We want to build an electric flying wing that takes off and lands straight up and down. It carries a stabilised camera head with daylight and thermal pictures. The buyers are small survey and inspection firms who launch from field edges and forest tracks, where there's no room for a runway or a belly landing. One person carries it and flies it. Plan on 150 a year. It's a middle-priced tool, not a toy and not a military system.

It should cruise at 15 m/s for 0.7 hours after two minutes of hovering, with 15% of the battery left. Our buyers already own chargers for 21.6 V lithium-ion packs, so stay with that. Ready to fly it must weigh under 6 kg and span no more than 1.6 m. It has to come apart for an estate car, with no piece over 1.6 m long. The camera must see ahead and straight down, and turn to either side, with live video to the ground. Their autopilot has four M3 holes on a 30.5 mm square.

It has to hold a hover in 7 m/s of wind, and stand ready on the ground by itself in the same wind. It should survive a 6 g landing even when only one edge touches first. Expect dew, wet grass, and hours in the sun at 40 °C. The operator must be able to cut the propeller drive from outside without switching off the autopilot. We're a light-fabrication shop: nobody here lays up composites, and 150 a year won't pay for steel moulds.

**Design reasoning**

**Two ways to leave the ground**

I take 5.05 kg, or 49.5 N, as the flying weight for every load. Hover then needs 24.8 N from each of two propellers. I want a full thrust of about 1.6 times the weight, so each is rated at 40 N. The landing case is 49.5 × 6 / 2 = 149 N, say 150, on each of two feet.

The first choice is how to lift. Four separate lift rotors would leave the cruise propellers alone, but with motors, controllers and arms I reckon they add 0.8 kg that only works for two minutes a flight. So the cruise propellers do both jobs, and the aircraft stands on its tail. Propellers ahead of the wing would blow over the control surfaces. But their tips would come within 135 mm of the centre, so on this swept plan they would need booms reaching over half a metre ahead of the leading edge. Behind the straight trailing edge they need no booms, and the tip fins can reach past them to the ground. I choose pushers, and accept that the elevons then give only about 0.5 N m in hover.

That is too little for wind, so each motor tilts ±11.5° about a spanwise axle at y = 1362, in mm aft of the nose. With the balance point at y = 873, tilting both gives 49.5 × sin 11.5° × 0.489 = 4.8 N m of pitch. Tilting them against each other gives 49.5 × 0.2 × 0.402 = 4.0 N m about the thrust line.

The propellers are 21 × 12 inch and turn opposite ways. A 15-inch pair would need 1.4 times the induced power. The motors stand 402 mm from the centre, which leaves 29 mm along the span between the blade tips and the fin's plane.

**Drive and battery**

At 1.1 N m for 32 N, which a thrust stand must confirm, hover takes 0.85 N m and full thrust 1.38 N m. The 5015 motor is rated 1.0 N m and peaks at 1.4. Both margins are too thin to trust: at 6 kg hover takes 1.01 N m, so the motor must also pass a heat run at 40 °C, or a larger one goes in. At 240 rpm/V full thrust draws about 35 A, so the controller is set to 36 A. Both together, with avionics, take less than 80 A from a 90 A pack.

The pack holds 21.6 × 10 = 216 Wh. Keeping 15% leaves 184 Wh, and hover at 29 A takes 21 Wh. The other 163 Wh at an estimated 185 W lasts 0.88 h.

Motor thrust passes through the tilt axle, so the tilt servo sees mostly gyroscopic load as the hovering aircraft turns about the wing's upright axis (z): at 1 rad/s, 0.001 kg m² × 308 rad/s × 1 rad/s = 0.3 N m. In level flight the motor's weight adds 0.1 N m. An 8 mm arm on a 20 mm horn turns the servo's 0.35 N m into 0.87. The elevons use the same servo at 1:1. Even 1.2 times the dynamic pressure over the whole of both panels on a side gives 1.2 × 135 Pa × 0.026 m² × 0.04 m = 0.17 N m.

**A skin without laminating**

Plain sheet stiff enough to stand alone, say 1.5 mm, would weigh 1.78 m² × 1.5 × 1.07 = 2.9 kg. Instead ASA is vacuum-formed to 0.46 mm and lined with bought PMI foam, 3 mm thick in the forebody, 6 in the aft body and 5 in the wings. Skin and core together come to about 1.0 kg. The moulds are simple one-sided forms, and the plastic lets the video aerial sit inside. The price is a surface that dents more easily than laminate.

Inside is a slotted frame of birch plywood, mostly 1.5 mm, laser-cut and varnished. Shapes that plywood can't make are sintered PA12: tip ribs, nacelles, elevons, hatches and root fittings. Neither needs tooling. The gimbal's arm and yoke are milled 6061. The motor brackets and forks are laser-cut and bent 5052.

**Wings that come off**

The body is 360 mm wide and each wing slides onto a carbon tube, 15.9 mm outside and 14 inside. In a 4 g pull-up a side lifts 99 N. Placed at the panel's centroid, 202 mm out, that gives 20 N m and 127 MPa in the tube, against 500 MPa or more for lengthwise carbon fibre. A 6 mm dowel takes the twist. Two nylon tongues per wing, 580 mm apart, are each pinned by an M4 bolt from below. One floating connector carries power, signals and coax as the wing goes home.

**Fins as legs**

Each fin is a 3 mm plywood core between 0.3 mm facings of 7075, and ends in two replaceable nylon feet. All four feet lie in the plane y = 1506. A landing on the upper pair twists each tip with 150 × 0.195 = 29 N m. So the tip rib is a hollow block 55 mm wide, the spars have no windows near it, and the rear spar is doubled there. By hand a leg should buckle near 300 N; that wants a drop test.

**Camera, wiring and access**

The ball hangs under the nose on pan, roll and tilt motors, below four silicone dampers. It turns ±150° and tilts from 20° up to 90° down. A 68 g ball that is 2 mm out of balance asks 1.3 mN m of a motor rated at 10. Of the 26 gimbal wires, 20 run through hollow motors. Looking level and aft, the belly blocks the view.

The motor current passes an arming plug in a blister under the belly. Pulling it stops both motors and their tilt servos; autopilot, elevons and gimbal stay on. The battery sits at y = 352 in a sliding cradle, above a magnetic hatch in the belly, and the electronics have their own.

Assembly starts with frames, trays and longerons. The wired framework goes into the lower shell, and the upper closes it. The gimbal is built on the bench and screwed up from below. Wings are skinned before the elevons, motors and nacelles go on. Later, the servo and speed controller are reached through a screwed cover, and the tilt drive under the lower nacelle half.

**Check against the brief**

- Span: met, 1,404 mm over the fins.
- Longest piece: met, the body at about 1,373 mm. Carrying and rigging by one person is to be tried.
- Mass: to be weighed. It's about 5.05 kg with cables as drawn, and 5.05 + 0.35 + 0.22 = 5.62 kg with the longer fins and the nose weight that balances them. Glue, paint, stronger tips and the stiffer motor mounts aren't counted, and must stay within the other 0.38 kg. The epoxy drawn under the foam alone takes 1.3 m² × 0.2 mm × 1.15 = 0.3 kg, so it must go on thinner or weight must come off elsewhere. I had budgeted 4.2 kg, which would need laminated skins. This build is 34% over it.
- Endurance: not shown, though on paper it's 0.88 h as drawn. At 5.62 kg hover takes 25 Wh and cruise about 185 × 5.62 / 5.05 = 206 W, which leaves (216 × 0.85 − 25) / 206 = 0.77 h. A pack of 8.4 Ah, with 154 Wh to use, would give only (154 − 25) / 206 = 0.63 h there, so I chose 10 Ah at the same size and weight. At 6 kg about 0.71 h is left. That is to be tested, since cruise power is an estimate and the longer fins' drag isn't in it; I have to add that drag first.
- Pack voltage and autopilot holes: met, 21.6 V and 30.5 mm.
- Camera: met ahead, down and in turning to the sides. The video link is to be tested.
- Hover in 7 m/s: I estimate that 4.8 N m holds about 8 m/s; to be tested.
- Standing in 7 m/s: missed. At 5 m/s flat on, the wind pushes with about 16 N some 0.6 m up, or 9.6 N m. The weight resists with 49.5 × 0.17 = 8.4 N m. The operator must stand it edge to the wind or lay it down. At 7 m/s the wind's moment is 9.6 × (7/5)² = 18.8 N m, so the fins must reach 0.45 m above and below the wing, where the weight resists with about 49.5 × 0.43 = 21 N m. This has a cost in drag, and more than doubles the landing twist on the tips, so legs and tips have to be worked out again at 5.62 kg. The present pair weighs about 0.28 kg, so the extra height adds 0.28 × (0.9 / 0.4 − 1) = 0.35 kg, some 0.5 m behind the balance point. About 0.35 × 0.5 / 0.8 = 0.22 kg in the nose, 0.8 m ahead of that point, must offset it.
- 6 g landing: to be tested, once I've calculated the tips' strength against the twist.
- Dew, wet grass and sun: to be tested. The plywood is varnished or painted and the aircraft stands on nylon feet, but the hatches have open cooling slots, so the boards need a sealing coat. The heat inside has still to be checked against the battery's limit. At full tilt the blades pass 40 mm above the ground, so the feet may have to reach further aft for grass.
- Propeller cut-off: met, by the arming plug.
- Price: not costed. The many bonded pieces make labour the risk, so the hours for 150 a year need an estimate.

Three more margins are thin. A low pack can't give the full 40 N: with 15% left I expect about 34 N a side, or 1.37 times the weight as drawn and 1.23 times the 5.62 kg. Whether that still holds a hover in 7 m/s must be settled before release. The motor mount's first vibration should lie at 65 to 74 Hz, against 62 Hz of rotor speed at full thrust, so a tethered run comes first. At resonance a mount could break and throw its propeller, so before that run both mounts must be stiffened, at some cost in weight, until even the lower figure reaches 1.2 × 62 = 74 Hz. That takes (74 / 65)² = 1.3 times the stiffness, and I have still to work out which gives most: bracket, fork, deck or ribs. In fast level flight the propellers unload and could spin up toward 240 × 21.6 / 60 = 86 Hz, so the speed controllers are also set to cap them at 62 Hz. And the balance point lies only 21 mm ahead of my estimate of the neutral point without fins, 45 mm with them, while the cradle moves it just 2 mm each way. Both points must be recalculated with the longer fins and the nose weight.

I haven't yet put the longer fins, the reworked legs and stronger tips, the nose weight or the stiffer motor mounts into the model that follows. I won't release it until all of them are in.

design.py (build123d, millimetres) builds the pieces and their assembly, and ends with product, the parts list, where each made piece names the folder of its shop programs. Its other words: bodies: what moves as one, the first standing still; joins: how the copies of a body hold; joints: a tree, each at 0 in the pose drawn; flexible: thin and springy; loops: pins that close a linkage; cables: drawn only; order: each copy with the way it comes from, and how far; show: about six seconds of the product at work; stands: false if it is held, hung or bolted down; in_place: wound, tied or threaded where it sits; yearly: how many are made in a year; spec: the ratings, loads, sizes and flows of such a product; drives: what moves each axis; tools: tool points with their payload; balances: it walks, flies, swims or balances. Part 1 of 4:

FILE: design.py
"""Twin-pusher flying wing with a chin camera. x runs along the span (left wing positive), y aft from the nose, z up from the chord plane."""

import math
from bisect import bisect
from functools import cache

from build123d import *


# ---- Airframe
SPAN, TE = 1400, 1372  # from fin to fin; nose to the straight trailing edge
FIN_CORE, FACING = 3, 0.3
FIN_T = FIN_CORE + 2 * FACING
TIP = SPAN / 2 - FIN_T / 2
ROOT = 180  # where the wings come off the body
CHORD_Z = 186  # the chord plane above the lower fin tips
PLAN = [(0, 0), (40, 62), (150, 110), (300, 131), (450, 151), (550, 168), (650, 214), (800, 325), (1000, 493), (1200, 685), (TE, 858)]  # y, half width
CROWN = [(0, 0), (40, 41), (150, 76), (300, 96), (550, 94), (800, 77), (1100, 47), (TE, 0)]  # y, height on the centre line
KEEL = [(0, 0), (40, 51), (150, 80), (300, 95), (550, 80), (800, 51), (1100, 28), (TE, 0)]  # y, depth on the centre line
WEDGE = {1: 0.18, -1: 0.10}  # slope of the upper and the lower wing surface at the trailing edge
HUMP = 170  # half width at which the body fades into the wing
CHINE, CHINE_END = 7, 640  # the forebody's halves meet in a crease, this far short of their widest line
STATIONS = [0.05, 0.4, 1.2, 3, 6, 10, 16, 24, 34, 46, 60, 80, 100, 125, *range(150, TE - 20, 35), TE + 6]
SKIN = 0.46
BOND = 0.2  # epoxy line under the skins
CORE = {"forebody": 3, "body": 6, "wing": 5}  # rigid foam bonded inside the skins, so that they buckle neither in the sun nor under load
CORE_NOSE, CORE_WIDTH, CORE_END = 20, 0.92, 1318  # it begins this far behind the leading edge, covers this share of the body's width, and ends here
SEAM = {1: 0.06, -1: 0.1}  # the upper and the lower skins end this far from the chord plane, for the epoxy between them
CUTTER_R = 3.2  # corners of routed openings
SKIRT = 15  # the moulds run on past the chord plane
FOOT_Y, FOOT_SOLE, FOOT_TONGUE = 1506, 5, 10  # the four feet lie in one plane; the length of each one's sole, and of its tongue between the facings
FIN = [(1192, 0, 10), (1491, 214, 14), (FOOT_Y, 214, 10), (FOOT_Y, 175, 20), (TE, 19, 20), (TE, -8, 20), (FOOT_Y, -150, 20), (FOOT_Y, -CHORD_Z, 12), (1472, -CHORD_Z, 20)]  # y, z, corner radius
FIN_SCREWS, FIN_BUSH, FIN_HEAD = [(1238, 2.5), (1314, 2.5), (1270, -26)], 12, 6.8  # two in the tip rib, one in its lug
FIN_HOLE, FIN_WEB, FIN_RIM = 22, 3, 5  # lightening holes in the core
SEAM_LAP, SEAM_BACK = 5.5, {"body": 2.2, "wing": 3}  # both skins lap this far onto a backing strip; its back lies this far inside the edge
SEAM_SPLITS = (250, 885)  # where the backing strips butt

# ---- Framework
PLY, STRIP_T, PLAY = 1.5, 4, 0.25  # plywood of ribs and of strips; play in slots
RIM, BAR, TAIL = 5, 12, TE - 14  # wood left round windows, and where the trays are tabbed in; where the ribs end
LAP_Z = 4  # half laps meet at this height
NOSE_FRAME, BATTERY_FRAME, MIDDLE_FRAME, WING_FRAME, TAIL_FRAME = 112, 265, 560, 860, 1200
CHINE_STRIP, CHINE_STRIP_W = (30, 640), 6  # its end laps onto the root rib
LONGERON_X, LONGERON_H, LONGERON_END = 84, 12, 1260
EDGE_STRIP_Z, EDGE_STRIP_W = 0.5, 7
TRAY_Z, TAB = 15, 16  # middle of the trays; width of tabs
BATTERY_TABS, AVIONICS_TABS = 20, 45
BATTERY_TRAY_W, AVIONICS_TRAY_W = 98, 128
RAIL_X, RAIL_TAB, POST = 44, 10, 12  # two rails stand on each tray, and are tabbed into posts in the frames
BATTERY_RAIL, AVIONICS_RAIL = (36, 45, (305, 400, 530)), (30, 28, (605, 700, 835))  # height, z of the tabs at its ends, y of those in the tray
DECK_Z = STRIP_T / 2 + PLY / 2
SPAR_Y, SPAR_SWEEP, REAR_SPAR = 850, 38, 1279
JOINER_Y, JOINER_Z, JOINER_D, SLEEVE_D = 985, 8, 16, 17
DOWEL_Y, PLUG_Y, ROOT_Z = 1170, 1070, 5
DOWEL_D, DOWEL_L, DOUBLER_D = 6, 24, 21
TIES, TIE_X = [(655, -13.5), (1235, -5.5)], 12  # y and underside of each wing's two tongues; their bolts stand this far inside the root
TONGUE, TIE_FLANGE, TIE_DROP, TIE_FLOOR, TIE_WELL = (12, 7, 19), (24, 28, 2), 5, 2.5, 7.6  # width, height, length; the flanges begin this far under the tongue
SEAT, SEAT_DEEP, SEAT_WALL = (66, 18), 4.2, 1.2  # the recess for each half of the root connector
ROOT_WINDOWS = [(675, 752), (759, 838), (870, 965), (1003, 1026), (1114, 1155)]
SERVO_RIB, SERVO_RIB_END, INTERMEDIATE_RIB, OUTER_RIB = 250, 1108, 538, 590
TIP_RIB_T, TIP_BLOCK, TIP_WALL, TIP_LUG = 6, 55, 1.2, 30  # ahead of the elevon the tip rib widens to a hollow block
TIP_GUSSET = 1330  # the lug runs out here, behind the fin's last screw

# ---- Connectors: length, height and depth of the body, length of the plug's nose
PLUG, XT90, XT60, MR60 = (40, 11, 12, 8), (21, 10.5, 18, 8), (16, 8.5, 16, 6), (21, 8.5, 14, 6)
XT90_PITCH, XT60_PITCH, MR60_PITCH = 11, 7.2, 6.2  # between their contacts
GIMBAL_PLUG, SIGNAL_PLUG, LEAD_PLUG = (14, 4, 5, 3), (9, 4, 3, 2.5), (7, 4, 3, 2.5)
PLUG_EARS, XT90_EARS, XT90_PROUD, EAR_T = 52, 30, 7, 1.5  # between the screws; the XT90's mouth stands this far off its panel
AWG10, AWG14 = 5.5, 3.4  # silicone wire, over its insulation
FLOAT, FLOAT_BUSH, FLOAT_GRIP = 0.8, (4.2, 8, 0.5), EAR_T + 0.1  # play of the root socket each way; barrel, flange and its thickness; length of the barrel
M3_CLEAR, INSERT = 3.4, (4, 4)  # diameter and length of an insert M3

# ---- Elevons
NACELLE_X, FIXED_HALF = 402, 85  # the trailing edge is fixed this far to each side of a nacelle
HINGE_Y, HINGE_Z, LIP_Y, THROW = 1293, 2.9, 1290, 30  # trim in cruise takes 10 to 13 degrees of the throw
INNER_RIB, MIDDLE_RIB = NACELLE_X - FIXED_HALF + PLY / 2, NACELLE_X + FIXED_HALF - PLY / 2
BUSH_D, BUSH_SEAT, BUSH_L, BUSH_FLANGE, BUSH_T = 8, 8.2, 4, 12, 1  # bonded in line on the tube
END_GAP = BUSH_T + 0.5
TIP_GAP = END_GAP + 1  # the outer panel grows toward the tip in the sun
INNER_PANEL = (ROOT + PLY + END_GAP, NACELLE_X - FIXED_HALF - END_GAP)
OUTER_PANEL = (NACELLE_X + FIXED_HALF + END_GAP, TIP - TIP_RIB_T - TIP_GAP)
PRINT_WALL, TAIL_T = 0.8, 0.9
TUBE_D, TUBE_WALL, TUBE_FROM, TUBE_TO = 6, 0.5, 236, TIP - 1.5
PIN_X, PIN_D, PIN_L, PIN_TOP = (304, 520), 2, 16, 7.5  # cross pins
LINK_X, LINK_ARM, HORN_T = 293, 23, 2
SERVO_Y, SERVO, SERVO_AXIS, SERVO_LUG = 1239, (30, 13, 30), 7, 4  # length, width, height; output from its end; screws from its ends
SERVO_X, SERVO_LUG_T, SERVO_SOCKET = LINK_X - 5, 1.5, 2  # its socket lies this far from the output's axis
CLEVIS_L, CLEVIS_W, ROD_L, LINK_L = 18, 5.6, 30, HINGE_Y - SERVO_Y
HORN_NOTCH = (8, 5)  # in the lower skin's lip
SERVO_TRAY_Z, SERVO_BEAM, TAPPING_HOLE = HINGE_Z + SERVO_LUG_T / 2, (1192, 1206), 1.6  # underside of the tray; its beam from rib to rib

# ---- Propulsion
NACELLE = [(1125, 10, 18, 4, 0), (1165, 20, 26, 9, 2), (1200, 34, 29, 19, 6), (1250, 47, 32, 28, 11), (1305, 50, 35, 32, 13), (1345, 46, 37, 34, 10), (1376, 38, 35, 35, 3)]  # y, half width, height, depth, % by which the flanks are hollowed
NACELLE_WALL, NOTCH_Y, FLUTE_AT, FLUTE_W = 0.9, 1255, 35, 18  # the hollow runs this many degrees above the chord plane, and is so wide
LEAD_NOTCH = (32, 1232)  # width and front of the leads' way out of the wing
NACELLE_SCREWS = [(8, 1267, -24), (0, 1332, -17)]  # x from the motor's axis, y, z; they hold the lower half
PIVOT_Y = TE - 10  # each motor tilts about this line, to steer in hover
VECTOR_ARM, VECTOR_HORN, VECTOR_REACH = 8, 20, 6  # servo arm, the bracket's horn, and the arm's plane above the servo's case
VECTOR = math.degrees(math.asin(VECTOR_ARM / VECTOR_HORN * math.sin(math.radians(THROW))))  # 11.5 each way
AXLE_L, BRACKET_H, BRACKET_L, BRACKET_T, BRACKET_R = 35, 28, 16, 2, 2
BRACKET_W, BRACKET_CORNER, BRACKET_HOLE, HORN_R, CLEVIS_PIN = AXLE_L + 2 * BRACKET_T, 3, 11, 3, 1.65
VECTOR_LINK, VECTOR_Y, VECTOR_Z = (AXLE_L + BRACKET_T) / 2, PIVOT_Y - LINK_L, VECTOR_ARM - VECTOR_HORN  # x of the rod; the servo's axis
FORK_W, FORK_Y, FORK_EAR = AXLE_L - 2 * BUSH_T - 0.4, (1331, 1364), 7
FORK_SCREWS, FORK_PEG = [(x, y) for y in (1337, 1353) for x in (-6.5, 6.5)], (1345, 4)  # y and diameter of the peg that locates it
RIB_GAP, RIB_NOSE = 40, 14  # between the nacelle ribs, and their length ahead of the main spar
NACELLE_RIB = RIB_GAP / 2 + PLY / 2
PYLON, PYLON_TOP, PYLON_FOOT = (NOTCH_Y + 8, 1351), 20, (-14, -8.5)  # where the nacelle ribs stand clear of the skins; their foot, ahead of the servo and beside it
FORK_BEAM, DECK_FLANGE, CHEEK_FOOT = (8, 7), (2, 8), -7  # width and height of the beam over each pair of the fork's screws, and of the flanges along the roof
BULKHEAD_T, CROSS_WALL, KNEE_Z, DRIVER_HOLE = 4, 1328, 17, 6.5  # the wall ahead of the fork; the bracket swings under the cheeks' knees
SERVO_STRAP, STRAP_X, STRAP_PINCH, SERVO_FOOT = (9, 0.8), 8, 0.2, 8.5  # width and thickness; the servo's case stands this much proud of its bosses; depth of the block under the case
SHELF, PHASE_AT = (1258, -9), (-15, 1273, -18.75)  # front and top of the deck's shelf; mouth of the motor's socket, under the rib's foot
MOTOR_D, MOTOR_H, MOTOR_BASE, MOTOR_STATOR, MOTOR_STACK = 57, 32, 49, 50, 15
MOTOR_SHAFT, MOTOR_STUD, MOTOR_SEAT, MOTOR_PCD, MOTOR_DEEP = 4, 9.5, 18, 25, 4
HUB_D, HUB_L, PROP_T, PROP_PCD, PROP_PLATE_T = 24, 4.5, 10, 12, 2
HUB_EDGE = 0.4
PROP_PITCH, PROP_ANGLE = 305, 23
BLADE = [(9, 6, 6, 8), (25, 9, 11, 6), (60, 15, 17, 4.5), (100, 18, 19, 3.5), (140, 20.5, 17, 3), (180, 21, 13, 2.5), (215, 18.5, 9, 2), (246, 10.5, 5, 1.4), (260, 3.5, 4.2, 1), (267, -2.5, 4, 0.5)]  # radius, leading and trailing width, thickness
ESC, ESC_AT, ESC_EARS = (56, 27, 12), (246, 1162, SERVO_TRAY_Z), 64
ESC_PORT_Z, ESC_OUTLET = 5, 17  # height of its sockets; its signal inlet and its servo outlets lie this far to the side

# ---- Antennas
ANTENNA_Y, ANTENNA_D, ANTENNA_H, BASE_D, BASE_TOP = 1080, 33, 55, 36, 53
BASE_WALL, BASE_FLANGE = 1.2, 48
SMA, SMA_FLATS, JACK_BOSS = 6.35, 8, (14, 2.5)  # 1/4-36 thread and its hexagon; diameter and height of the boss whose pocket keeps the jack from turning

# ---- Hatches in the underside: x and y of the middle, width, length
BATTERY_HATCH, AVIONICS_HATCH, SERVO_COVER = (0, 398, 108, 236), (0, 727, 124, 236), (252, 1192, 104, 148)
HATCH_R, HATCH_T, HATCH_GAP, HATCH_CORNER = 12, 0.9, 0.6, 9
HATCH_LAND, COAMING = 5, 12  # width of land and ledge; height of the wall round each opening, and of ribs
HATCH_RIBS, HATCH_RIB_T = (-30, 30), 1.4
PANEL_T = {BATTERY_HATCH: HATCH_T, AVIONICS_HATCH: 1.3, SERVO_COVER: HATCH_T}
MAGNET_D, MAGNET_H, MAGNET_SEAT = 5, 3, 5.25  # a finger lifts one end with 14 N
HATCH_KEY, FINGER = (16, 3, 7), (36, 20)  # the key at the front edge keeps a hatch from going in end for end

# ---- Equipment
BATTERY, BATTERY_Y, VOLTS = (74, 132, 45), 352, 21.6  # here the pack balances the aircraft at y = 873; its neutral point lies at 918, and at 894 without the fins
STRAP_W, STRAP_T, STRAP_AT = 20, 1, 34
STOP_Y = BATTERY_Y + BATTERY[1] / 2
STOP_SCREWS, STOP_T = [(x, STOP_Y + 22) for x in (-14, 14)], 2.5
STOP_W, STOP_RAIL, STOP_LIP = 52, 9, (16, 8)  # height and length of the lip ahead of the pack
XT90_AT, XT90_SEAT = (-35.5, STOP_Y + 32), (15, 41)  # the battery's socket, behind the pack's aftmost place
POD_Y, POD_Z, POD, POD_WALL, POD_FLANGE = 582.5, -87.5, (32, 41, 17), 1.2, 10  # the arming plug's blister under the belly: its socket's axis; width, length, height
BOARD, BOARD_R, BOARD_Y, BOARD_HOLES, STANDOFF_L = (80, 68, 1.6), 3, 645, (72, 52), 8
BOARD_AHEAD = 4  # its middle lies this far ahead of its holes' middle, to widen the motors' copper
WIRE_PADS = {AWG10: (14, 4.4), AWG14: (8.8, 3)}  # pitch and hole
BOARD_PADS = {"battery": (-26, 26, 0, -1, AWG10), "arming": (-2, 27, 1, 0, AWG10), "right": (17, 19, 0, -1, AWG14), "left": (26, 19, 0, -1, AWG14)}  # first pad, way to the second, wire
BOARD_PLUGS = {"autopilot": (-19, -25), "servos": (0, -24), "radio": (14, -25), "gimbal": (25, -25)}
AUTOPILOT_Y, AUTOPILOT_HOLES, BOBBIN, BOBBIN_DEEP = 812, 30.5, 10, 4.2
PAD = (28, 16, 1.5)
UNITS = {"Gimbal controller": (0, 494, 36, 26, 8), "Satellite receiver": (-34, 728, 44, 36, 10), "Radio": (27, 738, 42, 60, 14), "Control receiver": (-36, 774, 30, 18, 7), "Airspeed sensor": (-28, 590, 30, 18, 9)}  # x, y, width, length, height
SWITCH_AT, PITOT_AT = (52, 582), (-70, MIDDLE_FRAME + PLY / 2 + 4)
PITOT_DROP, PITOT_MAST = 90, 110  # the mast is bonded to the middle frame's hoop and to its bar
NIPPLE, NIPPLE_PITCH = (2, 5), {"pitot": 4, "sensor": 10}  # diameter and length; between the total and the static pressure's nipples
AERIAL, AERIAL_AT = (12, 90, 1), (57, 790)

# ---- Gimbal, about the middle of the ball
BALL_Y, BALL_Z, BALL_R, BALL_FACE, BALL_SIDE = 39, -59, 30, 19.5, 24.5
BALL_WALL, BALL_SPLIT, BALL_FRONT, BALL_LIP = 1.4, 13, 2.8, (28, 2, 1)  # width, length and wall of the spigot between the halves
WINDOWS, WINDOW_T = {"day": (10, 17), "thermal": (-11, 20)}, 1.2  # height, diameter
WINDOW_SUNK, WINDOW_BEVEL, FACE_EDGE = 0.5, 1, 2  # each window lies in a bevelled ring, and the face's edge is rounded
CAMERA_BACK, CAMERA_SCREWS, SHELL_SCREWS = 12, 14, [(17.5, 15.5), (-17.5, -15.5), (17.5, -15.5), (-17.5, 15.5)]
CAMERA_W, CAMERA_SOCKET = 21, 7  # its socket lies this far from its back
HOUSING_D, HOUSING_BORE, YOKE_IN, YOKE_OUT, YOKE_FLOOR = 30, 27, 26, 33, 2.5
YOKE_BACK, YOKE_T, YOKE_H, YOKE_RADII = 31, 5, 18, (16, 22, 22)  # inside, cable groove, outside
LEAD_SLOT = 2  # up through both cheeks, for the ball's leads as it is lowered in
CAP_T, CAP_SPIGOT, CAP_EDGE, GROOVE = 1, (HOUSING_BORE - 0.05, 1), 0.3, 2
SMALL_MOTOR, PAN_MOTOR = (22, 10, 4), (28, 12, 5)  # diameter, height, bore
M2_CLEAR, M2_HEAD = 2.2, 4.5
FACE_PCD, PAN_PCD, GRIP = 12, 18, 2  # three M2 screws a face, and the metal under their heads
PILOT, LEAD_IN = (6, 1.2), 0.3  # the spigot on each face of a motor
ARM_W, ARM_Z, ARM_T, ARM_LEG_T, ARM_GROOVE, ARM_SLOT = 18, 32, 4, 4, (3, 2.5), 8  # the groove goes right through beside the pan motor's spigot
ARM_Y = YOKE_BACK + YOKE_T + SMALL_MOTOR[1]
PAN_Y = 10  # the pan axis runs through the centre of mass of what it carries, which matters nose up
PLATE_Z, PLATE_D, PLATE_T, DAMPER_PCD, DAMPER_NECK = ARM_Z + ARM_T + PAN_MOTOR[1], 62, 2, 48, 6
PLATE_HOLE, LINER = PILOT[0] + 0.2, (3.4, 4)  # bushes and a liner keep the leads off the metal
MOUNT_T, MOUNT_EAR, MOUNT_SCREWS = 1.5, 6, [(41, 54), (-41, 54), (0, 95)]  # the dampers' upper plate, screwed to the nose deck from below
MOUNT_Z, MOUNT_SOCKET = DECK_Z - PLY / 2 - MOUNT_T, 22
DAMPER_GAP = MOUNT_Z - BALL_Z - PLATE_Z - PLATE_T
DAMPER_TIP, DAMPER_BORE, DROP, DROP_CUP = 2, 2, 1.5, (10, 0.8)  # pins through the dampers let the plate drop this far; diameter and wall of their cups
IDLER_D, BEARING = 10, (8, 16, 5)  # bearing 688
BEARING_SEAT = BEARING[1] + 0.06  # with room for retaining compound
IDLER_SHANK, IDLER_SEAT, IDLER_HEAD, IDLER_BORE = IDLER_D - 0.03, BEARING[0] - 0.03, (14, 1), 5
WELL, WELL_WALL = [(28, 24), (54, 48)], 1  # y and radius of the front and the rear of the opening

LOW, HIGH = (Align.CENTER, Align.CENTER, Align.MIN), (Align.CENTER, Align.CENTER, Align.MAX)
SIDES = (1, -1)  # left and right, or upper and lower


# ======== Lines of the airframe
def batten(rows):
    """A fair curve through (y, size) rows, round at the nose."""
    s, v = [math.sqrt(r[0]) for r in rows], [r[1] for r in rows]
    bend = [0.0] * len(s)
    for _ in range(60):
        for k in range(1, len(s) - 1):
            a, b = s[k] - s[k - 1], s[k + 1] - s[k]
            bend[k] = (6 * ((v[k + 1] - v[k]) / b - (v[k] - v[k - 1]) / a) - a * bend[k - 1] - b * bend[k + 1]) / (2 * (a + b))

    def size(y):
        r = math.sqrt(max(y, 1e-6))
        k = min(max(bisect(s, r), 1), len(s) - 1)
        h = s[k] - s[k - 1]
        a, b = (s[k] - r) / h, (r - s[k - 1]) / h
        return a * v[k - 1] + b * v[k] + ((a**3 - a) * bend[k - 1] + (b**3 - b) * bend[k]) * h * h / 6

    return size


half_width, ridge = batten(PLAN), {1: batten(CROWN), -1: batten(KEEL)}


def mould(x, y, side):
    """How far the inside of the upper (1) or lower (-1) skin lies from the chord plane: a round-nosed wing section with the body's hump on it."""
    w, chine = half_width(y), CHINE * math.sin(math.pi * min(y / CHINE_END, 1)) ** 2

    def wing(x):
        behind_edge = 1.15 * max(w * w - x * x, 0) / (w + math.hypot(x, 80))
        return WEDGE[side] * (TE - y) * math.sqrt(behind_edge / math.hypot(behind_edge + TE - y, 30))

    hump = (ridge[side](y) + chine - wing(0)) * math.sqrt(max(1 - (x / w) ** 2, 0)) * math.exp(-((x / HUMP) ** 4))
    return wing(x) + hump - chine - BOND


def surface(x, y, side, out):
    """The same for a surface that lies `out` outside the mould."""
    slope = math.hypot(mould(x + 0.05, y, side) - mould(x - 0.05, y, side), mould(x, y + 0.05, side) - mould(x, y - 0.05, side)) / 0.1
    return mould(x, y, side) + out * math.hypot(1, slope)


def edge_of(test, inside, outside):
    """The place between inside and outside where the test stops holding."""
    for _ in range(30):
        middle = (inside + outside) / 2
        inside, outside = (middle, outside) if test(middle) else (inside, middle)
    return inside


def seam_line(r, depth):
    """The point that lies so far inside the airframe's edge, r * r behind the nose; a negative r is on the right."""
    edge = lambda r: Vector(math.copysign(half_width(r * r), r), r * r)
    along = (edge(r + 0.02) - edge(r - 0.02)).normalized()
    return edge(r) + Vector(-along.Y, along.X) * depth


def chine_x(y):
    """Outer edge of the chine strip."""
    back = lambda r: seam_line(r, SEAM_BACK["body"] + BOND / 2)
    return back(edge_of(lambda r: back(r).Y < y, 0, math.sqrt(TE))).X


def leading_y(x):
    """Front edge of the leading-edge strip."""
    back = lambda r: seam_line(r, SEAM_BACK["wing"] + BOND / 2)
    return back(edge_of(lambda r: back(r).X < x, 0, math.sqrt(TE))).Y


def spar_y(x):
    return SPAR_Y + (x - ROOT - PLY / 2) * math.tan(math.radians(SPAR_SWEEP))


def spread(a, b, count):
    """Stations from a to b, closer toward the ends."""
    return [a + (b - a) * (1 - math.cos(math.pi * k / count)) / 2 for k in range(count + 1)]


def closed(*curves):
    """A wire of fair curves through lists of points, each joined to the next by a straight line."""
    edges = []
    for points, following in zip(curves, (*curves[1:], curves[0])):
        if len(points) > 1:
            edges.append(Edge.make_spline([Vector(p) for p in points], parameters=list(range(len(points)))))
        edges.append(Edge.make_line(points[-1], following[0]))
    return Wire(edges)


@cache
def hull(side, out):
    """The upper or lower half of the airframe as one solid, `out` larger than its mould."""

    def point(y, u):
        w, s = half_width(y), math.sin(u * math.pi / 2)
        crowd = 1 / math.hypot(1, w / 320)
        x = w * s * (crowd + (1 - crowd) * s * s)
        return Vector(x, y, side * mould(x, y, side))

    def grown(y, u):
        v = max(min(u, 0.998), -0.998)
        normal = (point(y, v + 0.001) - point(y, v - 0.001)).cross(point(y + 0.01, v) - point(y - 0.01, v)).normalized()
        return point(y, u) + normal * out * side

    sections = []
    for y in STATIONS:
        arch = [grown(y, k / 20) for k in range(-20, 21)]
        if y in (STATIONS[0], STATIONS[-1]):
            arch = [Vector(p.X, arch[20].Y, p.Z) for p in arch]
        foot = Vector(arch[-1].X + 1, arch[-1].Y, -side * SKIRT)
        sections.append(closed(arch, [foot], [Vector(-foot.X, foot.Y, foot.Z)]))
    return Solid.make_loft(sections)


def layer(patch, first, second):
    """The solid between two surfaces, each (side, out), over a patch (x, y, width, length)."""
    x0, y0, width, length = patch
    xs, ys = [x0 + width * k / 8 for k in range(-4, 5)], [y0 + length * k / 8 for k in range(-4, 5)]
    across = lambda y, side, out: [(x, y, side * surface(x, y, side, out)) for x in xs]
    return Solid.make_loft([closed(across(y, *first), across(y, *second)[::-1]) for y in ys])


def well_outline(grow=0):
    """The opening under the nose: two circles and their tangents."""
    (y0, r0), (y1, r1) = [(y, r + grow) for y, r in WELL]
    sin = (r1 - r0) / (y1 - y0)
    cos = math.sqrt(1 - sin * sin)
    with BuildSketch() as outline:
        with BuildLine():
            front = ThreePointArc((-r0 * cos, y0 - r0 * sin), (0, y0 - r0), (r0 * cos, y0 - r0 * sin))
            rear = ThreePointArc((r1 * cos, y1 - r1 * sin), (0, y1 + r1), (-r1 * cos, y1 - r1 * sin))
            Line(front @ 1, rear @ 0)
            Line(rear @ 1, front @ 0)
        make_face()
    return outline.sketch


def hatch_outline(hatch, grow=0):
    x, y, width, length = hatch
    with BuildSketch() as outline:
        with Locations((x, y)):
            RectangleRounded(width + 2 * grow, length + 2 * grow, HATCH_R + grow)
    return outline.sketch


def pod_outline(grow=0):
    with BuildSketch() as outline:
        with Locations((POD[0] / 2, POD_Y)):
            RectangleRounded(POD[0] + 2 * grow, POD[1] + 2 * grow, 3 + grow)
    return outline.sketch


def other_hand(part):
    with BuildPart() as mirrored:
        add(part)
        mirror(about=Plane.YZ, mode=Mode.REPLACE)
    return mirrored.part


# ======== Skins
def skin(side, x0, x1):
    outside, inside = hull(side, SKIN), hull(side, 0)
    with BuildPart() as shell:
        with Locations(((x0 + x1) / 2, TE / 2 - 5, side * 60)):
            Box(x1 - x0 - BOND, TE + 10, 120 - 2 * SEAM[side])
        add(outside, mode=Mode.INTERSECT)
        add(inside, mode=Mode.SUBTRACT)
    return shell.part


def body_openings():
    """Gimbal well, hatches, arming pod, and holes for the pitot mast, the safety switch and the wing bolts."""
    with BuildSketch() as openings:
        add([well_outline(), hatch_outline(BATTERY_HATCH), hatch_outline(AVIONICS_HATCH), pod_outline(0.3)])
        with Locations(PITOT_AT):
            Circle(5)
        with Locations(SWITCH_AT):
            Circle(4)
        with Locations(*[(s * (ROOT - TIE_X), y) for s in SIDES for y, _ in TIES]):
            Circle(TIE_WELL / 2 + 0.4)
    return openings.sketch


def wing_openings(side):
    """Elevons and motor mount; the antenna above; below, the servo cover and notches for the horn, the leads and the tip rib's lug."""
    cover = hatch_outline(SERVO_COVER)
    with BuildSketch() as openings:
        notch = NACELLE_RIB + PLY / 2 + 0.3
        for x0, x1, y in ((ROOT - 20, NACELLE_X - FIXED_HALF, LIP_Y), (NACELLE_X - notch, NACELLE_X + notch, NOTCH_Y), (NACELLE_X + FIXED_HALF, TIP + 20, LIP_Y)):
            with Locations((x0, y)):
                RectangleRounded(x1 - x0, TE + 20 - y, CUTTER_R, align=Align.MIN)
        if side > 0:
            with Locations((NACELLE_X, ANTENNA_Y)):
                Circle(BASE_D / 2 + 0.3)
        else:
            add(cover)
            for x, width, y in ((LINK_X, HORN_NOTCH[0], LIP_Y - HORN_NOTCH[1]), (NACELLE_X, *LEAD_NOTCH), (TIP, 2 * TIP_RIB_T + 0.6, FIN_SCREWS[2][0] - TIP_LUG / 2 - 2)):
                with Locations((x, y)):
                    RectangleRounded(width, 60, CUTTER_R, align=(Align.CENTER, Align.MIN))
    return openings.sketch


def make_upper_body_shell():
    return skin(1, -ROOT, ROOT)


def make_lower_body_shell():
    with BuildPart() as shell:
        add(skin(-1, -ROOT, ROOT))
        extrude(body_openings(), amount=120, both=True, mode=Mode.SUBTRACT)
    return shell.part


@cache
def wing_skin(side):
    with BuildPart() as shell:
        add(skin(side, ROOT, TIP))
        extrude(wing_openings(side), amount=120, both=True, mode=Mode.SUBTRACT)
    return shell.part


def make_left_upper_skin():
    return wing_skin(1)


def make_left_lower_skin():
    return wing_skin(-1)


def make_right_upper_skin():
    return other_hand(wing_skin(1))


def make_right_lower_skin():
    return other_hand(wing_skin(-1))


def core_sheet(side, where, rows):
    """The foam under a skin, through rows of places (x, y).."""
    face = lambda row, out: [(x, y, side * surface(x, y, side, out)) for x, y in row]
    return Solid.make_loft([closed(face(row, -BOND), face(row, -BOND - CORE[where])[::-1]) for row in rows])


def core_gap(x0, x1, y0, y1):
    """Room in a core for what is bonded to the skin itself."""
    with Locations((x0 - PLAY, y0 - PLAY)):
        Rectangle(x1 - x0 + 2 * PLAY, y1 - y0 + 2 * PLAY, align=Align.MIN)


def body_core(side):
    """A panel for each bay between frames and longerons."""

    def sheet(where, front, back):
        rows = [(min(CORE_WIDTH * half_width(y), ROOT), y) for y in spread(front, back, 24)]
        return core_sheet(side, where, [[(x, y) for x in spread(-half, half, 28)] for half, y in rows])

    with BuildSketch() as gaps:
        for y in (BATTERY_FRAME, WING_FRAME, TAIL_FRAME):
            core_gap(-ROOT, ROOT, y - PLY / 2, y + PLY / 2)
        core_gap(-PLY / 2, PLY / 2, NOSE_FRAME if side > 0 else WING_FRAME, TE)
        for s in SIDES:
            core_gap(s * LONGERON_X - PLY / 2, s * LONGERON_X + PLY / 2, BATTERY_FRAME, LONGERON_END)
            core_gap(s * ROOT - PLY, s * ROOT + PLY, MIDDLE_FRAME, TE)
            for y, _ in TIES:
                core_gap(s * ROOT - TONGUE[2], s * ROOT + TONGUE[2], y - TIE_FLANGE[0] / 2, y + TIE_FLANGE[0] / 2)
        if side < 0:
            add([hatch_outline(hatch, HATCH_LAND + PLAY) for hatch in (BATTERY_HATCH, AVIONICS_HATCH)])
            core_gap(-POD_FLANGE, SWITCH_AT[0] + 8, MIDDLE_FRAME, AVIONICS_HATCH[1])
            core_gap(PITOT_AT[0] - 6, PITOT_AT[0] + 6, MIDDLE_FRAME, PITOT_AT[1] + 6)
    with BuildPart() as core:
        add(sheet("forebody", NOSE_FRAME + PLY / 2 + PLAY, MIDDLE_FRAME - PLY / 2 - PLAY))
        add(sheet("body", MIDDLE_FRAME + PLY / 2 + PLAY, CORE_END))
        extrude(gaps.sketch, amount=120, both=True, mode=Mode.SUBTRACT)
    return core.part


@cache
def wing_core(side):
    """A panel for each bay between ribs and spars."""
    tip, (inner, outer) = TIP - TIP_BLOCK, CROSSED[2:4]
    chord = lambda front: [front + (CORE_END - front) * k * (k + 7) / (20 * 27) for k in range(21)]  # closer toward the nose
    rows = [[(x, y) for y in chord(leading_y(x) + CORE_NOSE)] for x in spread(ROOT + PLY + PLAY, tip - PLAY, 18)]
    with BuildSketch() as gaps:
        for x in (SERVO_RIB, INNER_RIB, inner, outer, MIDDLE_RIB, INTERMEDIATE_RIB, OUTER_RIB):
            core_gap(x - PLY / 2, x + PLY / 2, spar_y(x) - RIB_NOSE if x in (inner, outer) else 0, TE)
        with Locations((ROOT + PLY / 2, SPAR_Y)):
            Rectangle(SPAN, PLY + 2 * PLAY, rotation=SPAR_SWEEP)
        core_gap(ROOT, tip, REAR_SPAR - PLY / 2, REAR_SPAR + PLY / 2)
        core_gap(INTERMEDIATE_RIB, tip, REAR_SPAR - PLY / 2 - STRIP_T, REAR_SPAR)
        for x0, x1 in ((ROOT, INNER_RIB), (MIDDLE_RIB, tip)):
            core_gap(x0, x1, REAR_SPAR, TE)
        core_gap(inner, outer, NOTCH_Y if side > 0 else LEAD_NOTCH[1] - 15, TE)
        for y, _ in TIES:
            core_gap(ROOT, ROOT + PLY + TIE_FLANGE[2], y - TIE_FLANGE[0] / 2, y + TIE_FLANGE[0] / 2)
        if side > 0:
            core_gap(inner, outer, ANTENNA_Y - BASE_FLANGE / 2, ANTENNA_Y + BASE_FLANGE / 2)
        else:
            core_gap(ROOT, INNER_RIB, SERVO_RIB_END, TE)
    with BuildPart() as core:
        add(core_sheet(side, "wing", rows))
        extrude(gaps.sketch, amount=120, both=True, mode=Mode.SUBTRACT)
    return core.part


def seam_backing(first, last, where, x0, x1):
    """It lines the seam between two stations (as in seam_line), and both skins are bonded onto it.."""
    back = SEAM_BACK[where]

    def section(r):
        edge, inward = seam_line(r, 0), seam_line(r, 1) - seam_line(r, 0)
        height = lambda depth, side: mould(*tuple(edge + inward * depth)[:2], side)

        def glue_face(z):
            depth = lambda rise: edge_of(lambda d: height(d, 1 if z >= 0 else -1) < rise, 0, 20)
            normal = Vector(0.1, depth(abs(z)) - depth(abs(z) + 0.1)).normalized()
            return edge + inward * (depth(abs(z)) + BOND * normal.X) + Vector(0, 0, z + BOND * normal.Y * math.copysign(bool(z), z))

        top, bottom = (side * min(SEAM_LAP, height(back - 0.8, side)) for side in SIDES)
        face = [glue_face(z) for z in (top, top / 2, 0, bottom / 2, bottom)]
        return closed(face, *[[edge + inward * back + Vector(0, 0, end.Z)] for end in (face[-1], face[0])])

    count = max(10, round(last - first))
    with BuildPart() as backing:
        add(Solid.make_loft([section(first + (last - first) * k / count) for k in range(count + 1)]))
        with Locations(((x0 + x1) / 2, TE / 2 - 5)):
            Box(x1 - x0 - BOND, TE + 10, 4 * SEAM_LAP, mode=Mode.INTERSECT)
    return backing.part


def make_nose_backing():
    return seam_backing(-math.sqrt(SEAM_SPLITS[0]), math.sqrt(SEAM_SPLITS[0]), "body", -ROOT, ROOT)


@cache
def make_left_chine_backing():
    return seam_backing(math.sqrt(SEAM_SPLITS[0] + BOND), math.sqrt(leading_y(ROOT) + 5), "body", 0, ROOT)


@cache
def make_left_inner_backing():
    return seam_backing(math.sqrt(leading_y(ROOT) - 15), math.sqrt(SEAM_SPLITS[1]), "wing", ROOT, TIP)


@cache
def make_left_outer_backing():
    return seam_backing(math.sqrt(SEAM_SPLITS[1] + BOND), math.sqrt(leading_y(TIP) + 5), "wing", ROOT, TIP)


def make_right_chine_backing():
    return other_hand(make_left_chine_backing())


def make_right_inner_backing():
    return other_hand(make_left_inner_backing())


def make_right_outer_backing():
    return other_hand(make_left_outer_backing())


# ======== Fins: they are the landing legs too, so each is a sandwich of two facings on a core
def fin_outline():
    with BuildSketch() as outline:
        Polygon(*[(y, z) for y, z, _ in FIN[::-1]], align=None)
        for y, z, radius in FIN:
            fillet(outline.vertices().sort_by_distance((y, z, 0))[0], radius)
    return outline.sketch


def fin_length(front, back):
    """The part of the fin's outline that lies between two distances from the ground."""
    outline = fin_outline()
    with BuildSketch() as part:
        add(outline)
        with Locations((FOOT_Y - front, 0)):
            Rectangle(front - back, 4 * CHORD_Z, align=(Align.MIN, Align.CENTER), mode=Mode.INTERSECT)
    return part.sketch


def make_fin():
    """The core, with rows of holes along the front edge of each leg."""
    outline, pitch, places = fin_length(FOOT_Y, FOOT_SOLE + FOOT_TONGUE).face(), FIN_HOLE + FIN_WEB, []
    for side, foot in ((1, FIN[1]), (-1, FIN[-1])):
        along = (Vector(foot[:2]) - Vector(FIN[0][:2])).normalized()
        aft = Vector(along.Y, -along.X) * side
        for row, step in ((row, step) for row in range(3) for step in range(15)):
            place = Vector(FIN[0][:2]) + along * pitch * (step + row / 2) + aft * (FIN_RIM + FIN_HOLE / 2 + row * pitch * math.sin(math.pi / 3))
            inside = outline.is_inside(place) and outline.outer_wire().distance_to(place) > FIN_HOLE / 2 + FIN_RIM - 1
            if inside and side * place.Y > pitch / 2 and all((place - Vector(screw)).length > FIN_HOLE + FIN_BUSH / 2 for screw in FIN_SCREWS):
                places.append(place)
    with BuildSketch() as core:
        add(outline)
        with Locations(*places):
            Circle(FIN_HOLE / 2, mode=Mode.SUBTRACT)
        with Locations(*FIN_SCREWS):
            Circle((FIN_BUSH + PLAY) / 2, mode=Mode.SUBTRACT)
    return plate(core.sketch, FIN_CORE)


def facing(hole):
    outline = fin_length(FOOT_Y, FOOT_SOLE)
    with BuildSketch() as foil:
        add(outline)
        with Locations(*FIN_SCREWS):
            Circle(hole / 2, mode=Mode.SUBTRACT)
    return plate(foil.sketch, FACING)


def make_fin_facing():
    """The outer one; the screws' heads pass through it."""
    return facing(FIN_HEAD + 0.2)


def make_inner_facing():
    """It is clamped between the bushes and the inserts, so that the screws don't draw these out."""
    return facing(M3_CLEAR)


def fin_foot(side):
    """A nylon sole, flush with the fin. Its tongue is bedded between the facings in polyurethane, which seals the core and is cut to change a worn foot.."""
    sole, tongue = (fin_length(length, -1).faces().sort_by(Axis.Y)[-1 if side > 0 else 0] for length in (FOOT_SOLE, FOOT_SOLE + FOOT_TONGUE))
    with BuildPart() as foot:
        extrude(sole, amount=FIN_T / 2, both=True)
        extrude(tongue, amount=(FIN_CORE - BOND) / 2, both=True)
    return foot.part


def make_upper_foot():
    return fin_foot(1)


def make_lower_foot():
    return fin_foot(-1)


def make_fin_bush():
    """It lies between the facings, so that the screw clamps metal.."""
    with BuildPart() as bush:
        Cylinder(FIN_BUSH / 2, FIN_CORE, align=HIGH)
        CounterSinkHole(M3_CLEAR / 2, FIN_HEAD / 2 - FACING, counter_sink_angle=90)
    return bush.part


# ======== Framework. Each plate lies flat: along it is x, up is y.
def along_rib(x):
    return lambda s, side: min(surface(x + d, s, side, -BOND) for d in (-PLY / 2, PLY / 2))


def along_frame(y):
    return lambda s, side: min(surface(s, y + d, side, -BOND) for d in (-PLY / 2, PLY / 2))


def along_spar(s, side):
    cos, sin = math.cos(math.radians(SPAR_SWEEP)), math.sin(math.radians(SPAR_SWEEP))
    return min(surface(ROOT + PLY / 2 + s * cos - d * sin, SPAR_Y + s * sin + d * cos, side, -BOND) for d in (-PLY / 2, PLY / 2))


def web(height, start, end, windows=(), tail=()):
    """The outline that fills the airframe from start to end and runs on through the tail's corners, less its windows."""
    stations = spread(start, end, 32)
    with BuildSketch() as outline:
        add(Face(closed([(s, -height(s, -1)) for s in stations], *[[p] for p in tail], [(s, height(s, 1)) for s in stations[::-1]])))
        for a, b in windows:
            with BuildSketch(mode=Mode.SUBTRACT) as window:
                Polygon((a, RIM - height(a, -1)), (b, RIM - height(b, -1)), (b, height(b, 1) - RIM), (a, height(a, 1) - RIM), align=None)
                fillet(window.vertices(), 4)
    return outline.sketch


def slots(places, way, width=PLY + PLAY):
    """Half laps, open upward (1) or downward (-1)."""
    with Locations(*[(s, LAP_Z + way * 60) for s in places]):
        Rectangle(width, 120, mode=Mode.SUBTRACT)


SKEW_SLOT = PLY * (1 + math.sin(math.radians(SPAR_SWEEP))) / math.cos(math.radians(SPAR_SWEEP)) + PLAY


def bore(place, diameter):
    with Locations(place):
        Circle(diameter / 2, mode=Mode.SUBTRACT)


def cutout(places, width, height):
    with Locations(*places):
        Rectangle(width, height, mode=Mode.SUBTRACT)


def plate(sketch, thickness=PLY):
    with BuildPart() as part:
        extrude(sketch, amount=thickness / 2, both=True)
    return part.part


def longeron_notches(y, lines):
    """In the frame at y, for the longerons on these lines (x, side)."""
    cutout([(x, side * (along_rib(x)(y, side) + 20 - LONGERON_H - 0.4)) for x, side in lines], PLY + PLAY, 40)


RIDGE_LINE, LONGERON_LINES = [(0, 1)], [(s * LONGERON_X, side) for side in SIDES for s in SIDES]


def rail_slots(rails):
    cutout([(s * RAIL_X, z) for _, z, _ in rails for s in SIDES], PLY + PLAY, RAIL_TAB + PLAY)

def body_frame(y, lines, tabs=(), rails=()):
    """A hoop of the forebody, notched for the chine strips and the longerons; its bar takes the trays' tabs, and its posts their rails."""
    height, end = along_frame(y), chine_x(y - PLY / 2) - 2
    with BuildSketch() as frame:
        add(web(height, -end, end))
        cutout([(s * (chine_x(y - PLY / 2) - CHINE_STRIP_W + 9.95), 0) for s in SIDES], 20, STRIP_T + PLAY)
        for side, bar in ((1, BAR / 2 + TRAY_Z), (-1, BAR / 2 - TRAY_Z)):
            with BuildSketch(mode=Mode.SUBTRACT) as window:
                Ellipse(0.84 * end, height(0, side) - 11)
                with Locations((0, side * (bar + 60))):
                    Rectangle(2 * end, 120, mode=Mode.INTERSECT)
                fillet(window.vertices().filter_by(lambda v: abs(v.Y - side * bar) < 0.01), 4)
                with Locations(*[(x, up * (height(x, up) - LONGERON_H / 2)) for x, up in lines]):
                    Circle(LONGERON_H + 2, mode=Mode.SUBTRACT)
                if rails:
                    cutout([(s * RAIL_X, 0) for s in SIDES], POST, 240)
        longeron_notches(y, lines)
        if rails:
            cutout([(s * x, TRAY_Z) for x in tabs for s in SIDES], TAB + PLAY, PLY + PLAY)
            rail_slots(rails)
    return plate(frame.sketch)


def make_nose_frame():
    return body_frame(NOSE_FRAME, RIDGE_LINE)


def make_battery_frame():
    return body_frame(BATTERY_FRAME, RIDGE_LINE + LONGERON_LINES, [BATTERY_TABS], [BATTERY_RAIL])


def make_middle_frame():
    return body_frame(MIDDLE_FRAME, RIDGE_LINE + LONGERON_LINES, [BATTERY_TABS, AVIONICS_TABS], [BATTERY_RAIL, AVIONICS_RAIL])


def cross_frame(y, windows):
    """A frame between the root ribs, with a tab into each."""
    with BuildSketch() as frame:
        add(web(along_frame(y), PLY - ROOT, ROOT - PLY, windows + [(-b, -a) for a, b in windows]))
        with Locations(*[(s * (ROOT - PLY), ROOT_Z) for s in SIDES]):
            Rectangle(2 * PLY, TAB)
        longeron_notches(y, LONGERON_LINES)
    return frame.sketch


def make_wing_frame():
    with BuildSketch() as frame:
        add(cross_frame(WING_FRAME, [(7, 31), (58, 78), (90, 109), (115, 169)]))
        longeron_notches(WING_FRAME, RIDGE_LINE)
        cutout([(s * AVIONICS_TABS, TRAY_Z) for s in SIDES], TAB + PLAY, PLY + PLAY)
        rail_slots([AVIONICS_RAIL])
        cutout([(0, ROOT_Z)], PLY + PLAY, TAB + PLAY)
    return plate(frame.sketch)


def make_tail_frame():
    with BuildSketch() as frame:
        add(cross_frame(TAIL_FRAME, [(9, 78), (90, 169)]))
        slots([0], -1)
    return plate(frame.sketch)


def make_spine():
    with BuildSketch() as spine:
        add(web(along_rib(0), WING_FRAME + PLY / 2, TAIL, [(872, 966), (1004, 1092), (1100, 1188), (1212, 1262), (1269, 1305)]))
        with Locations((WING_FRAME + PLY / 2, ROOT_Z)):
            Rectangle(2 * PLY, TAB)
        slots([TAIL_FRAME], 1)
        bore((JOINER_Y, JOINER_Z), SLEEVE_D + PLAY)
    return plate(spine.sketch)


def longeron(x, side, start, end):
    """It runs uncut through the frames, ties the forebody to the wing and carries the skin."""
    edge = [(y, side * along_rib(x)(y, side)) for y in spread(start - PLY / 2, end, 32)]
    with BuildSketch() as outline:
        add(Face(closed(*[edge, [(y, z - side * LONGERON_H) for y, z in edge[::-1]]])))
    return plate(outline.sketch)


def make_ridge_longeron():
    return longeron(0, 1, NOSE_FRAME, WING_FRAME + PLY / 2)


def make_upper_longeron():
    return longeron(LONGERON_X, 1, BATTERY_FRAME, LONGERON_END)


def make_lower_longeron():
    return longeron(LONGERON_X, -1, BATTERY_FRAME, LONGERON_END)


def root_holes():
    bore((JOINER_Y, JOINER_Z), SLEEVE_D + PLAY)
    bore((DOWEL_Y, ROOT_Z), DOWEL_D + PLAY)
    cutout([(PLUG_Y, ROOT_Z)], *[size + 2 * SEAT_WALL + PLAY for size in SEAT])
    cutout([(y, z + TONGUE[1] / 2) for y, z in TIES], TONGUE[0] + 2 * PLAY, TONGUE[1] + 2 * PLAY)


def make_body_root_rib():
    x = ROOT - PLY / 2
    with BuildSketch() as rib:
        add(web(along_rib(x), leading_y(ROOT) + 2, TAIL, ROOT_WINDOWS))
        root_holes()
        cutout([(WING_FRAME, ROOT_Z), (TAIL_FRAME, ROOT_Z)], PLY + PLAY, TAB + PLAY)
    return plate(rib.sketch)


def wing_rib(x, windows, end=TAIL):
    """A rib notched for the leading-edge strip and slotted for both spars."""
    front = leading_y(x + PLY / 2)
    with BuildSketch() as rib:
        add(web(along_rib(x), front + 1, end, windows))
        cutout([(front, EDGE_STRIP_Z)], 2 * (EDGE_STRIP_W + PLAY), STRIP_T + PLAY)
        slots([spar_y(x)], 1, SKEW_SLOT)
        if end > REAR_SPAR:
            slots([REAR_SPAR], 1)
    return rib.sketch


def make_wing_root_rib():
    with BuildSketch() as rib:
        add(wing_rib(ROOT + PLY / 2, ROOT_WINDOWS))
        root_holes()
    return plate(rib.sketch)


def make_servo_rib():
    """Over the servo bay only its upper edge runs on."""
    height = along_rib(SERVO_RIB)
    with BuildSketch() as rib:
        add(wing_rib(SERVO_RIB, [(745, 815), (822, 892), (916, 968), (1002, 1098)], REAR_SPAR - PLY / 2))
        bore((JOINER_Y, JOINER_Z), SLEEVE_D + PLAY)
        Polygon((SERVO_RIB_END, -60), (TE, -60), *[(y, height(y, 1) - 7) for y in (REAR_SPAR + 1, SERVO_BEAM[0])], (SERVO_RIB_END, height(SERVO_RIB_END, 1) - 10), align=None, mode=Mode.SUBTRACT)
    return plate(rib.sketch)


def make_inner_rib():
    with BuildSketch() as rib:
        add(wing_rib(INNER_RIB, [(830, 884), (891, 945), (1003, 1052), (1059, 1110), (1117, 1188), (1210, 1266)]))
        bore((JOINER_Y, JOINER_Z), SLEEVE_D + PLAY)
        bore((HINGE_Y, HINGE_Z), BUSH_SEAT)
    return plate(rib.sketch)


def make_middle_rib():
    with BuildSketch() as rib:
        add(wing_rib(MIDDLE_RIB, [(1025, 1076), (1100, 1180), (1187, 1266)]))
        bore((HINGE_Y, HINGE_Z), BUSH_SEAT)
    return plate(rib.sketch)


def make_intermediate_rib():
    with BuildSketch() as rib:
        add(wing_rib(INTERMEDIATE_RIB, [(1080, 1117), (1141, 1200), (1207, 1266)], REAR_SPAR - PLY / 2))
    return plate(rib.sketch)


def make_outer_rib():
    with BuildSketch() as rib:
        add(wing_rib(OUTER_RIB, [(1135, 1159), (1181, 1262)], REAR_SPAR - PLY / 2 - STRIP_T))
    return plate(rib.sketch)


def nacelle_rib(x, windows):
    """It runs from the main spar out into the nacelle, where the deck is bonded on against its shoulder."""
    (start, end), (deep, shallow), step = PYLON, PYLON_FOOT, VECTOR_Y - 12
    tail = [(start + 3, deep), (step, deep), (step + 6, shallow), (end, shallow), (end, PYLON_TOP), (start, PYLON_TOP), (start, PYLON_TOP + PLY), (start - 3, PYLON_TOP + PLY)]
    with BuildSketch() as rib:
        add(web(along_rib(x), spar_y(x) - RIB_NOSE, start - 5, windows, tail))
        slots([spar_y(x)], 1, SKEW_SLOT)
        slots([REAR_SPAR], 1)
        bore((HINGE_Y, HINGE_Z), TUBE_D + 1)
    return plate(rib.sketch)


def make_inner_nacelle_rib():
    return nacelle_rib(NACELLE_X - NACELLE_RIB, [(1020, 1110), (1117, 1195), (1202, 1250)])


def make_outer_nacelle_rib():
    return nacelle_rib(NACELLE_X + NACELLE_RIB, [(1052, 1120), (1127, 1195), (1202, 1250)])


SERVO_LUGS = (SERVO_AXIS + SERVO_LUG, SERVO_AXIS - SERVO[0] - SERVO_LUG)  # from the output, along the case
SERVO_SCREWS = [(SERVO_X - SERVO[2] / 2, SERVO_Y + d) for d in SERVO_LUGS]
ESC_SCREWS = [(ESC_AT[0] + s * ESC_EARS / 2, ESC_AT[1]) for s in SIDES]
CROSSED = [ROOT + PLY / 2, INNER_RIB, NACELLE_X - NACELLE_RIB, NACELLE_X + NACELLE_RIB, MIDDLE_RIB]
SPAR_END = TIP - TIP_RIB_T


def make_main_spar():
    """Its windows end where the wing gets thin."""
    run = lambda x: (x - ROOT - PLY / 2) / math.cos(math.radians(SPAR_SWEEP))
    with BuildSketch() as spar:
        add(web(along_spar, -0.4, run(SPAR_END - 1), [(15, 78), (98, 162), (186, 242), (266, 295), (319, 375), (399, 443)]))
        slots([run(x) for x in (*CROSSED, SERVO_RIB, INTERMEDIATE_RIB, OUTER_RIB)], -1, SKEW_SLOT)
    return plate(spar.sketch)


def make_rear_spar():
    """Outboard it has no windows: it closes the box that takes the legs' twist."""
    with BuildSketch() as spar:
        add(web(along_frame(REAR_SPAR), ROOT, SPAR_END, [(192, 230)]))
        cutout([(SERVO_SCREWS[0][0], SERVO_TRAY_Z + STRIP_T / 2)], TAB + PLAY, STRIP_T + PLAY)
        slots(CROSSED, -1)
    return plate(spar.sketch)


def make_spar_doubler():
    """On the front of the rear spar where the wing is thinnest; it gives the skins a wide glue face."""
    with BuildSketch() as doubler:
        add(web(along_frame(REAR_SPAR - PLY), INTERMEDIATE_RIB + PLY / 2 + PLAY, TIP - TIP_BLOCK - PLAY))
    return plate(doubler.sketch, STRIP_T)


def make_servo_tray():
    """Bonded to two ribs and the rear spar; the servo and the speed controller hang under it."""
    (front, back), spar, rib = SERVO_BEAM, REAR_SPAR - PLY / 2, INNER_RIB - PLY / 2
    inboard = SERVO_X - SERVO[2] - 9
    with BuildSketch() as floor:
        Polygon((ROOT + PLY, front), (rib, front), (rib, spar), (inboard - 7, spar), (inboard - 7, back), (ROOT + PLY, back), align=None)
        with Locations((SERVO_SCREWS[0][0], spar)):
            Rectangle(TAB, 2 * PLY)
        with Locations(*ESC_SCREWS):
            Circle(6)
            Rectangle(9, front - ESC_AT[1], align=(Align.CENTER, Align.MIN))
        with Locations((inboard, SERVO_Y + SERVO_AXIS + PLAY)):
            Rectangle(rib - 8 - inboard, SERVO[0] + 2 * PLAY, align=(Align.MIN, Align.MAX), mode=Mode.SUBTRACT)
        with Locations((inboard, spar - 6)):
            RectangleRounded(rib - 8 - inboard, 14, 4, align=(Align.MIN, Align.MAX), mode=Mode.SUBTRACT)
        for place in SERVO_SCREWS + ESC_SCREWS:
            bore(place, TAPPING_HOLE)
    return plate(floor.sketch, STRIP_T)


def make_chine_strip():
    (start, end), rib = CHINE_STRIP, ROOT - PLY
    edge = [(chine_x(y), y) for y in spread(start, edge_of(lambda y: chine_x(y) < rib, start, end), 28)]
    with BuildSketch() as strip:
        add(Face(closed(edge, [(rib, end)], [(rib - CHINE_STRIP_W, end)], [(x - CHINE_STRIP_W, y) for x, y in edge[::-1]])))
    return plate(strip.sketch, STRIP_T)


def make_leading_edge_strip():
    edge = [(x, leading_y(x)) for x in spread(ROOT + 0.2, TIP - TIP_BLOCK - 0.2, 20)]
    with BuildSketch() as strip:
        add(Face(closed(edge, [(x, y + EDGE_STRIP_W) for x, y in edge[::-1]])))
    return plate(strip.sketch, STRIP_T)


def make_nose_deck():
    """It lies on the chine strips, roofs the gimbal well and carries the gimbal's mount."""
    edge = [(chine_x(y), y) for y in spread(2.5, NOSE_FRAME - PLY / 2, 14)]
    with BuildSketch() as deck:
        add(Face(closed(edge, [(-x, y) for x, y in edge[::-1]])))
        bore((0, BALL_Y + PAN_Y), DAMPER_PCD + DROP_CUP[0] + 2)
        for place in MOUNT_SCREWS:
            bore(place, DOWEL_D + PLAY)
        for s in SIDES:
            bore((s * 60, 88), 30)
    return plate(deck.sketch)


def tray(front, back, width, tabs, rail):
    with BuildSketch() as outline:
        with Locations((0, (front + back) / 2)):
            Rectangle(width, back - front - PLY)
            with GridLocations(2 * tabs, 1, 2, 1):
                Rectangle(TAB, back - front + PLY)
        cutout([(s * RAIL_X, y) for s in SIDES for y in rail[2]], PLY + PLAY, TAB + PLAY)
    return outline.sketch


BOARD_SCREWS = [(sx * BOARD_HOLES[0] / 2, BOARD_Y + sy * BOARD_HOLES[1] / 2) for sx in SIDES for sy in SIDES]
XT90_SCREWS = [(XT90_AT[0], XT90_AT[1] + s * XT90_EARS / 2) for s in SIDES]
AUTOPILOT_SCREWS = [(sx * AUTOPILOT_HOLES / 2, AUTOPILOT_Y + sy * AUTOPILOT_HOLES / 2) for sx in SIDES for sy in SIDES]


def lighten(*windows):
    for x, y, width, length in windows:
        with Locations((x, y)):
            RectangleRounded(width, length, 6, mode=Mode.SUBTRACT)


def make_battery_tray():
    with BuildSketch() as floor:
        add(tray(BATTERY_FRAME, MIDDLE_FRAME, BATTERY_TRAY_W, BATTERY_TABS, BATTERY_RAIL))
        with Locations((0, BATTERY_Y)), GridLocations(BATTERY[0] + 3, 2 * STRAP_AT, 2, 2):
            SlotOverall(STRAP_W + 26, 3, rotation=90, mode=Mode.SUBTRACT)  # the straps slide with the battery
        lighten(*[(0, BATTERY_Y + s * 30, 32, 48) for s in SIDES], (0, MIDDLE_FRAME - 32, 32, 40))
        cutout([XT90_AT], XT90[1] + PLAY, XT90[0] + PLAY)
        for place in STOP_SCREWS:
            bore(place, DOWEL_D + PLAY)
        for place in XT90_SCREWS:
            bore(place, M3_CLEAR)
    return plate(floor.sketch)


def make_avionics_tray():
    with BuildSketch() as floor:
        add(tray(MIDDLE_FRAME, WING_FRAME, AVIONICS_TRAY_W, AVIONICS_TABS, AVIONICS_RAIL))
        lighten((0, BOARD_Y - 18, 62, 28))  # the power leads rise here
        lighten((12, 590, 40, 36), (0, 684, 56, 48), (14, 772, 40, 24))
        for place in BOARD_SCREWS + AUTOPILOT_SCREWS:
            bore(place, M3_CLEAR)
    return plate(floor.sketch)


def rail(front, back, height, tab_z, tabs):
    """A girder from frame to frame. Nose up, tray and rails are the strut that carries the battery to the wing frame and the spine."""
    count = round((back - front) / 42)
    pitch = (back - front - 4 * RIM) / count
    with BuildSketch() as girder:
        with Locations(((front + back) / 2, TRAY_OVER + height / 2)):
            Rectangle(back - front - PLY, height)
            with GridLocations(pitch, 1, count, 1):
                SlotOverall(pitch - 3 * RIM, height - 4 * RIM + 2, mode=Mode.SUBTRACT)
        with Locations((front, tab_z), (back, tab_z)):
            Rectangle(PLY, RAIL_TAB)
        with Locations(*[(y, TRAY_Z) for y in tabs]):
            Rectangle(TAB, PLY)
    return plate(girder.sketch)


def make_tray_rail():
    return rail(BATTERY_FRAME, MIDDLE_FRAME, *BATTERY_RAIL)


def make_avionics_rail():
    return rail(MIDDLE_FRAME, WING_FRAME, *AVIONICS_RAIL)


def make_doubler():
    with BuildPart() as doubler:
        Cylinder(DOUBLER_D / 2, STRIP_T, align=LOW)
        Hole((DOWEL_D + PLAY) / 2)
    return doubler.part


def tube(outside, inside, length):
    with BuildPart() as part:
        with BuildSketch():
            Circle(outside / 2)
            Circle(inside / 2, mode=Mode.SUBTRACT)
        extrude(amount=length)
    return part.part


SLEEVE_END = INNER_RIB + PLY / 2


def make_body_sleeve():
    return tube(SLEEVE_D, JOINER_D, 2 * ROOT)


def make_wing_sleeve():
    return tube(SLEEVE_D, JOINER_D, SLEEVE_END - ROOT)


def make_joiner():
    return tube(JOINER_D - 0.1, JOINER_D - 2, 2 * SLEEVE_END - 1)
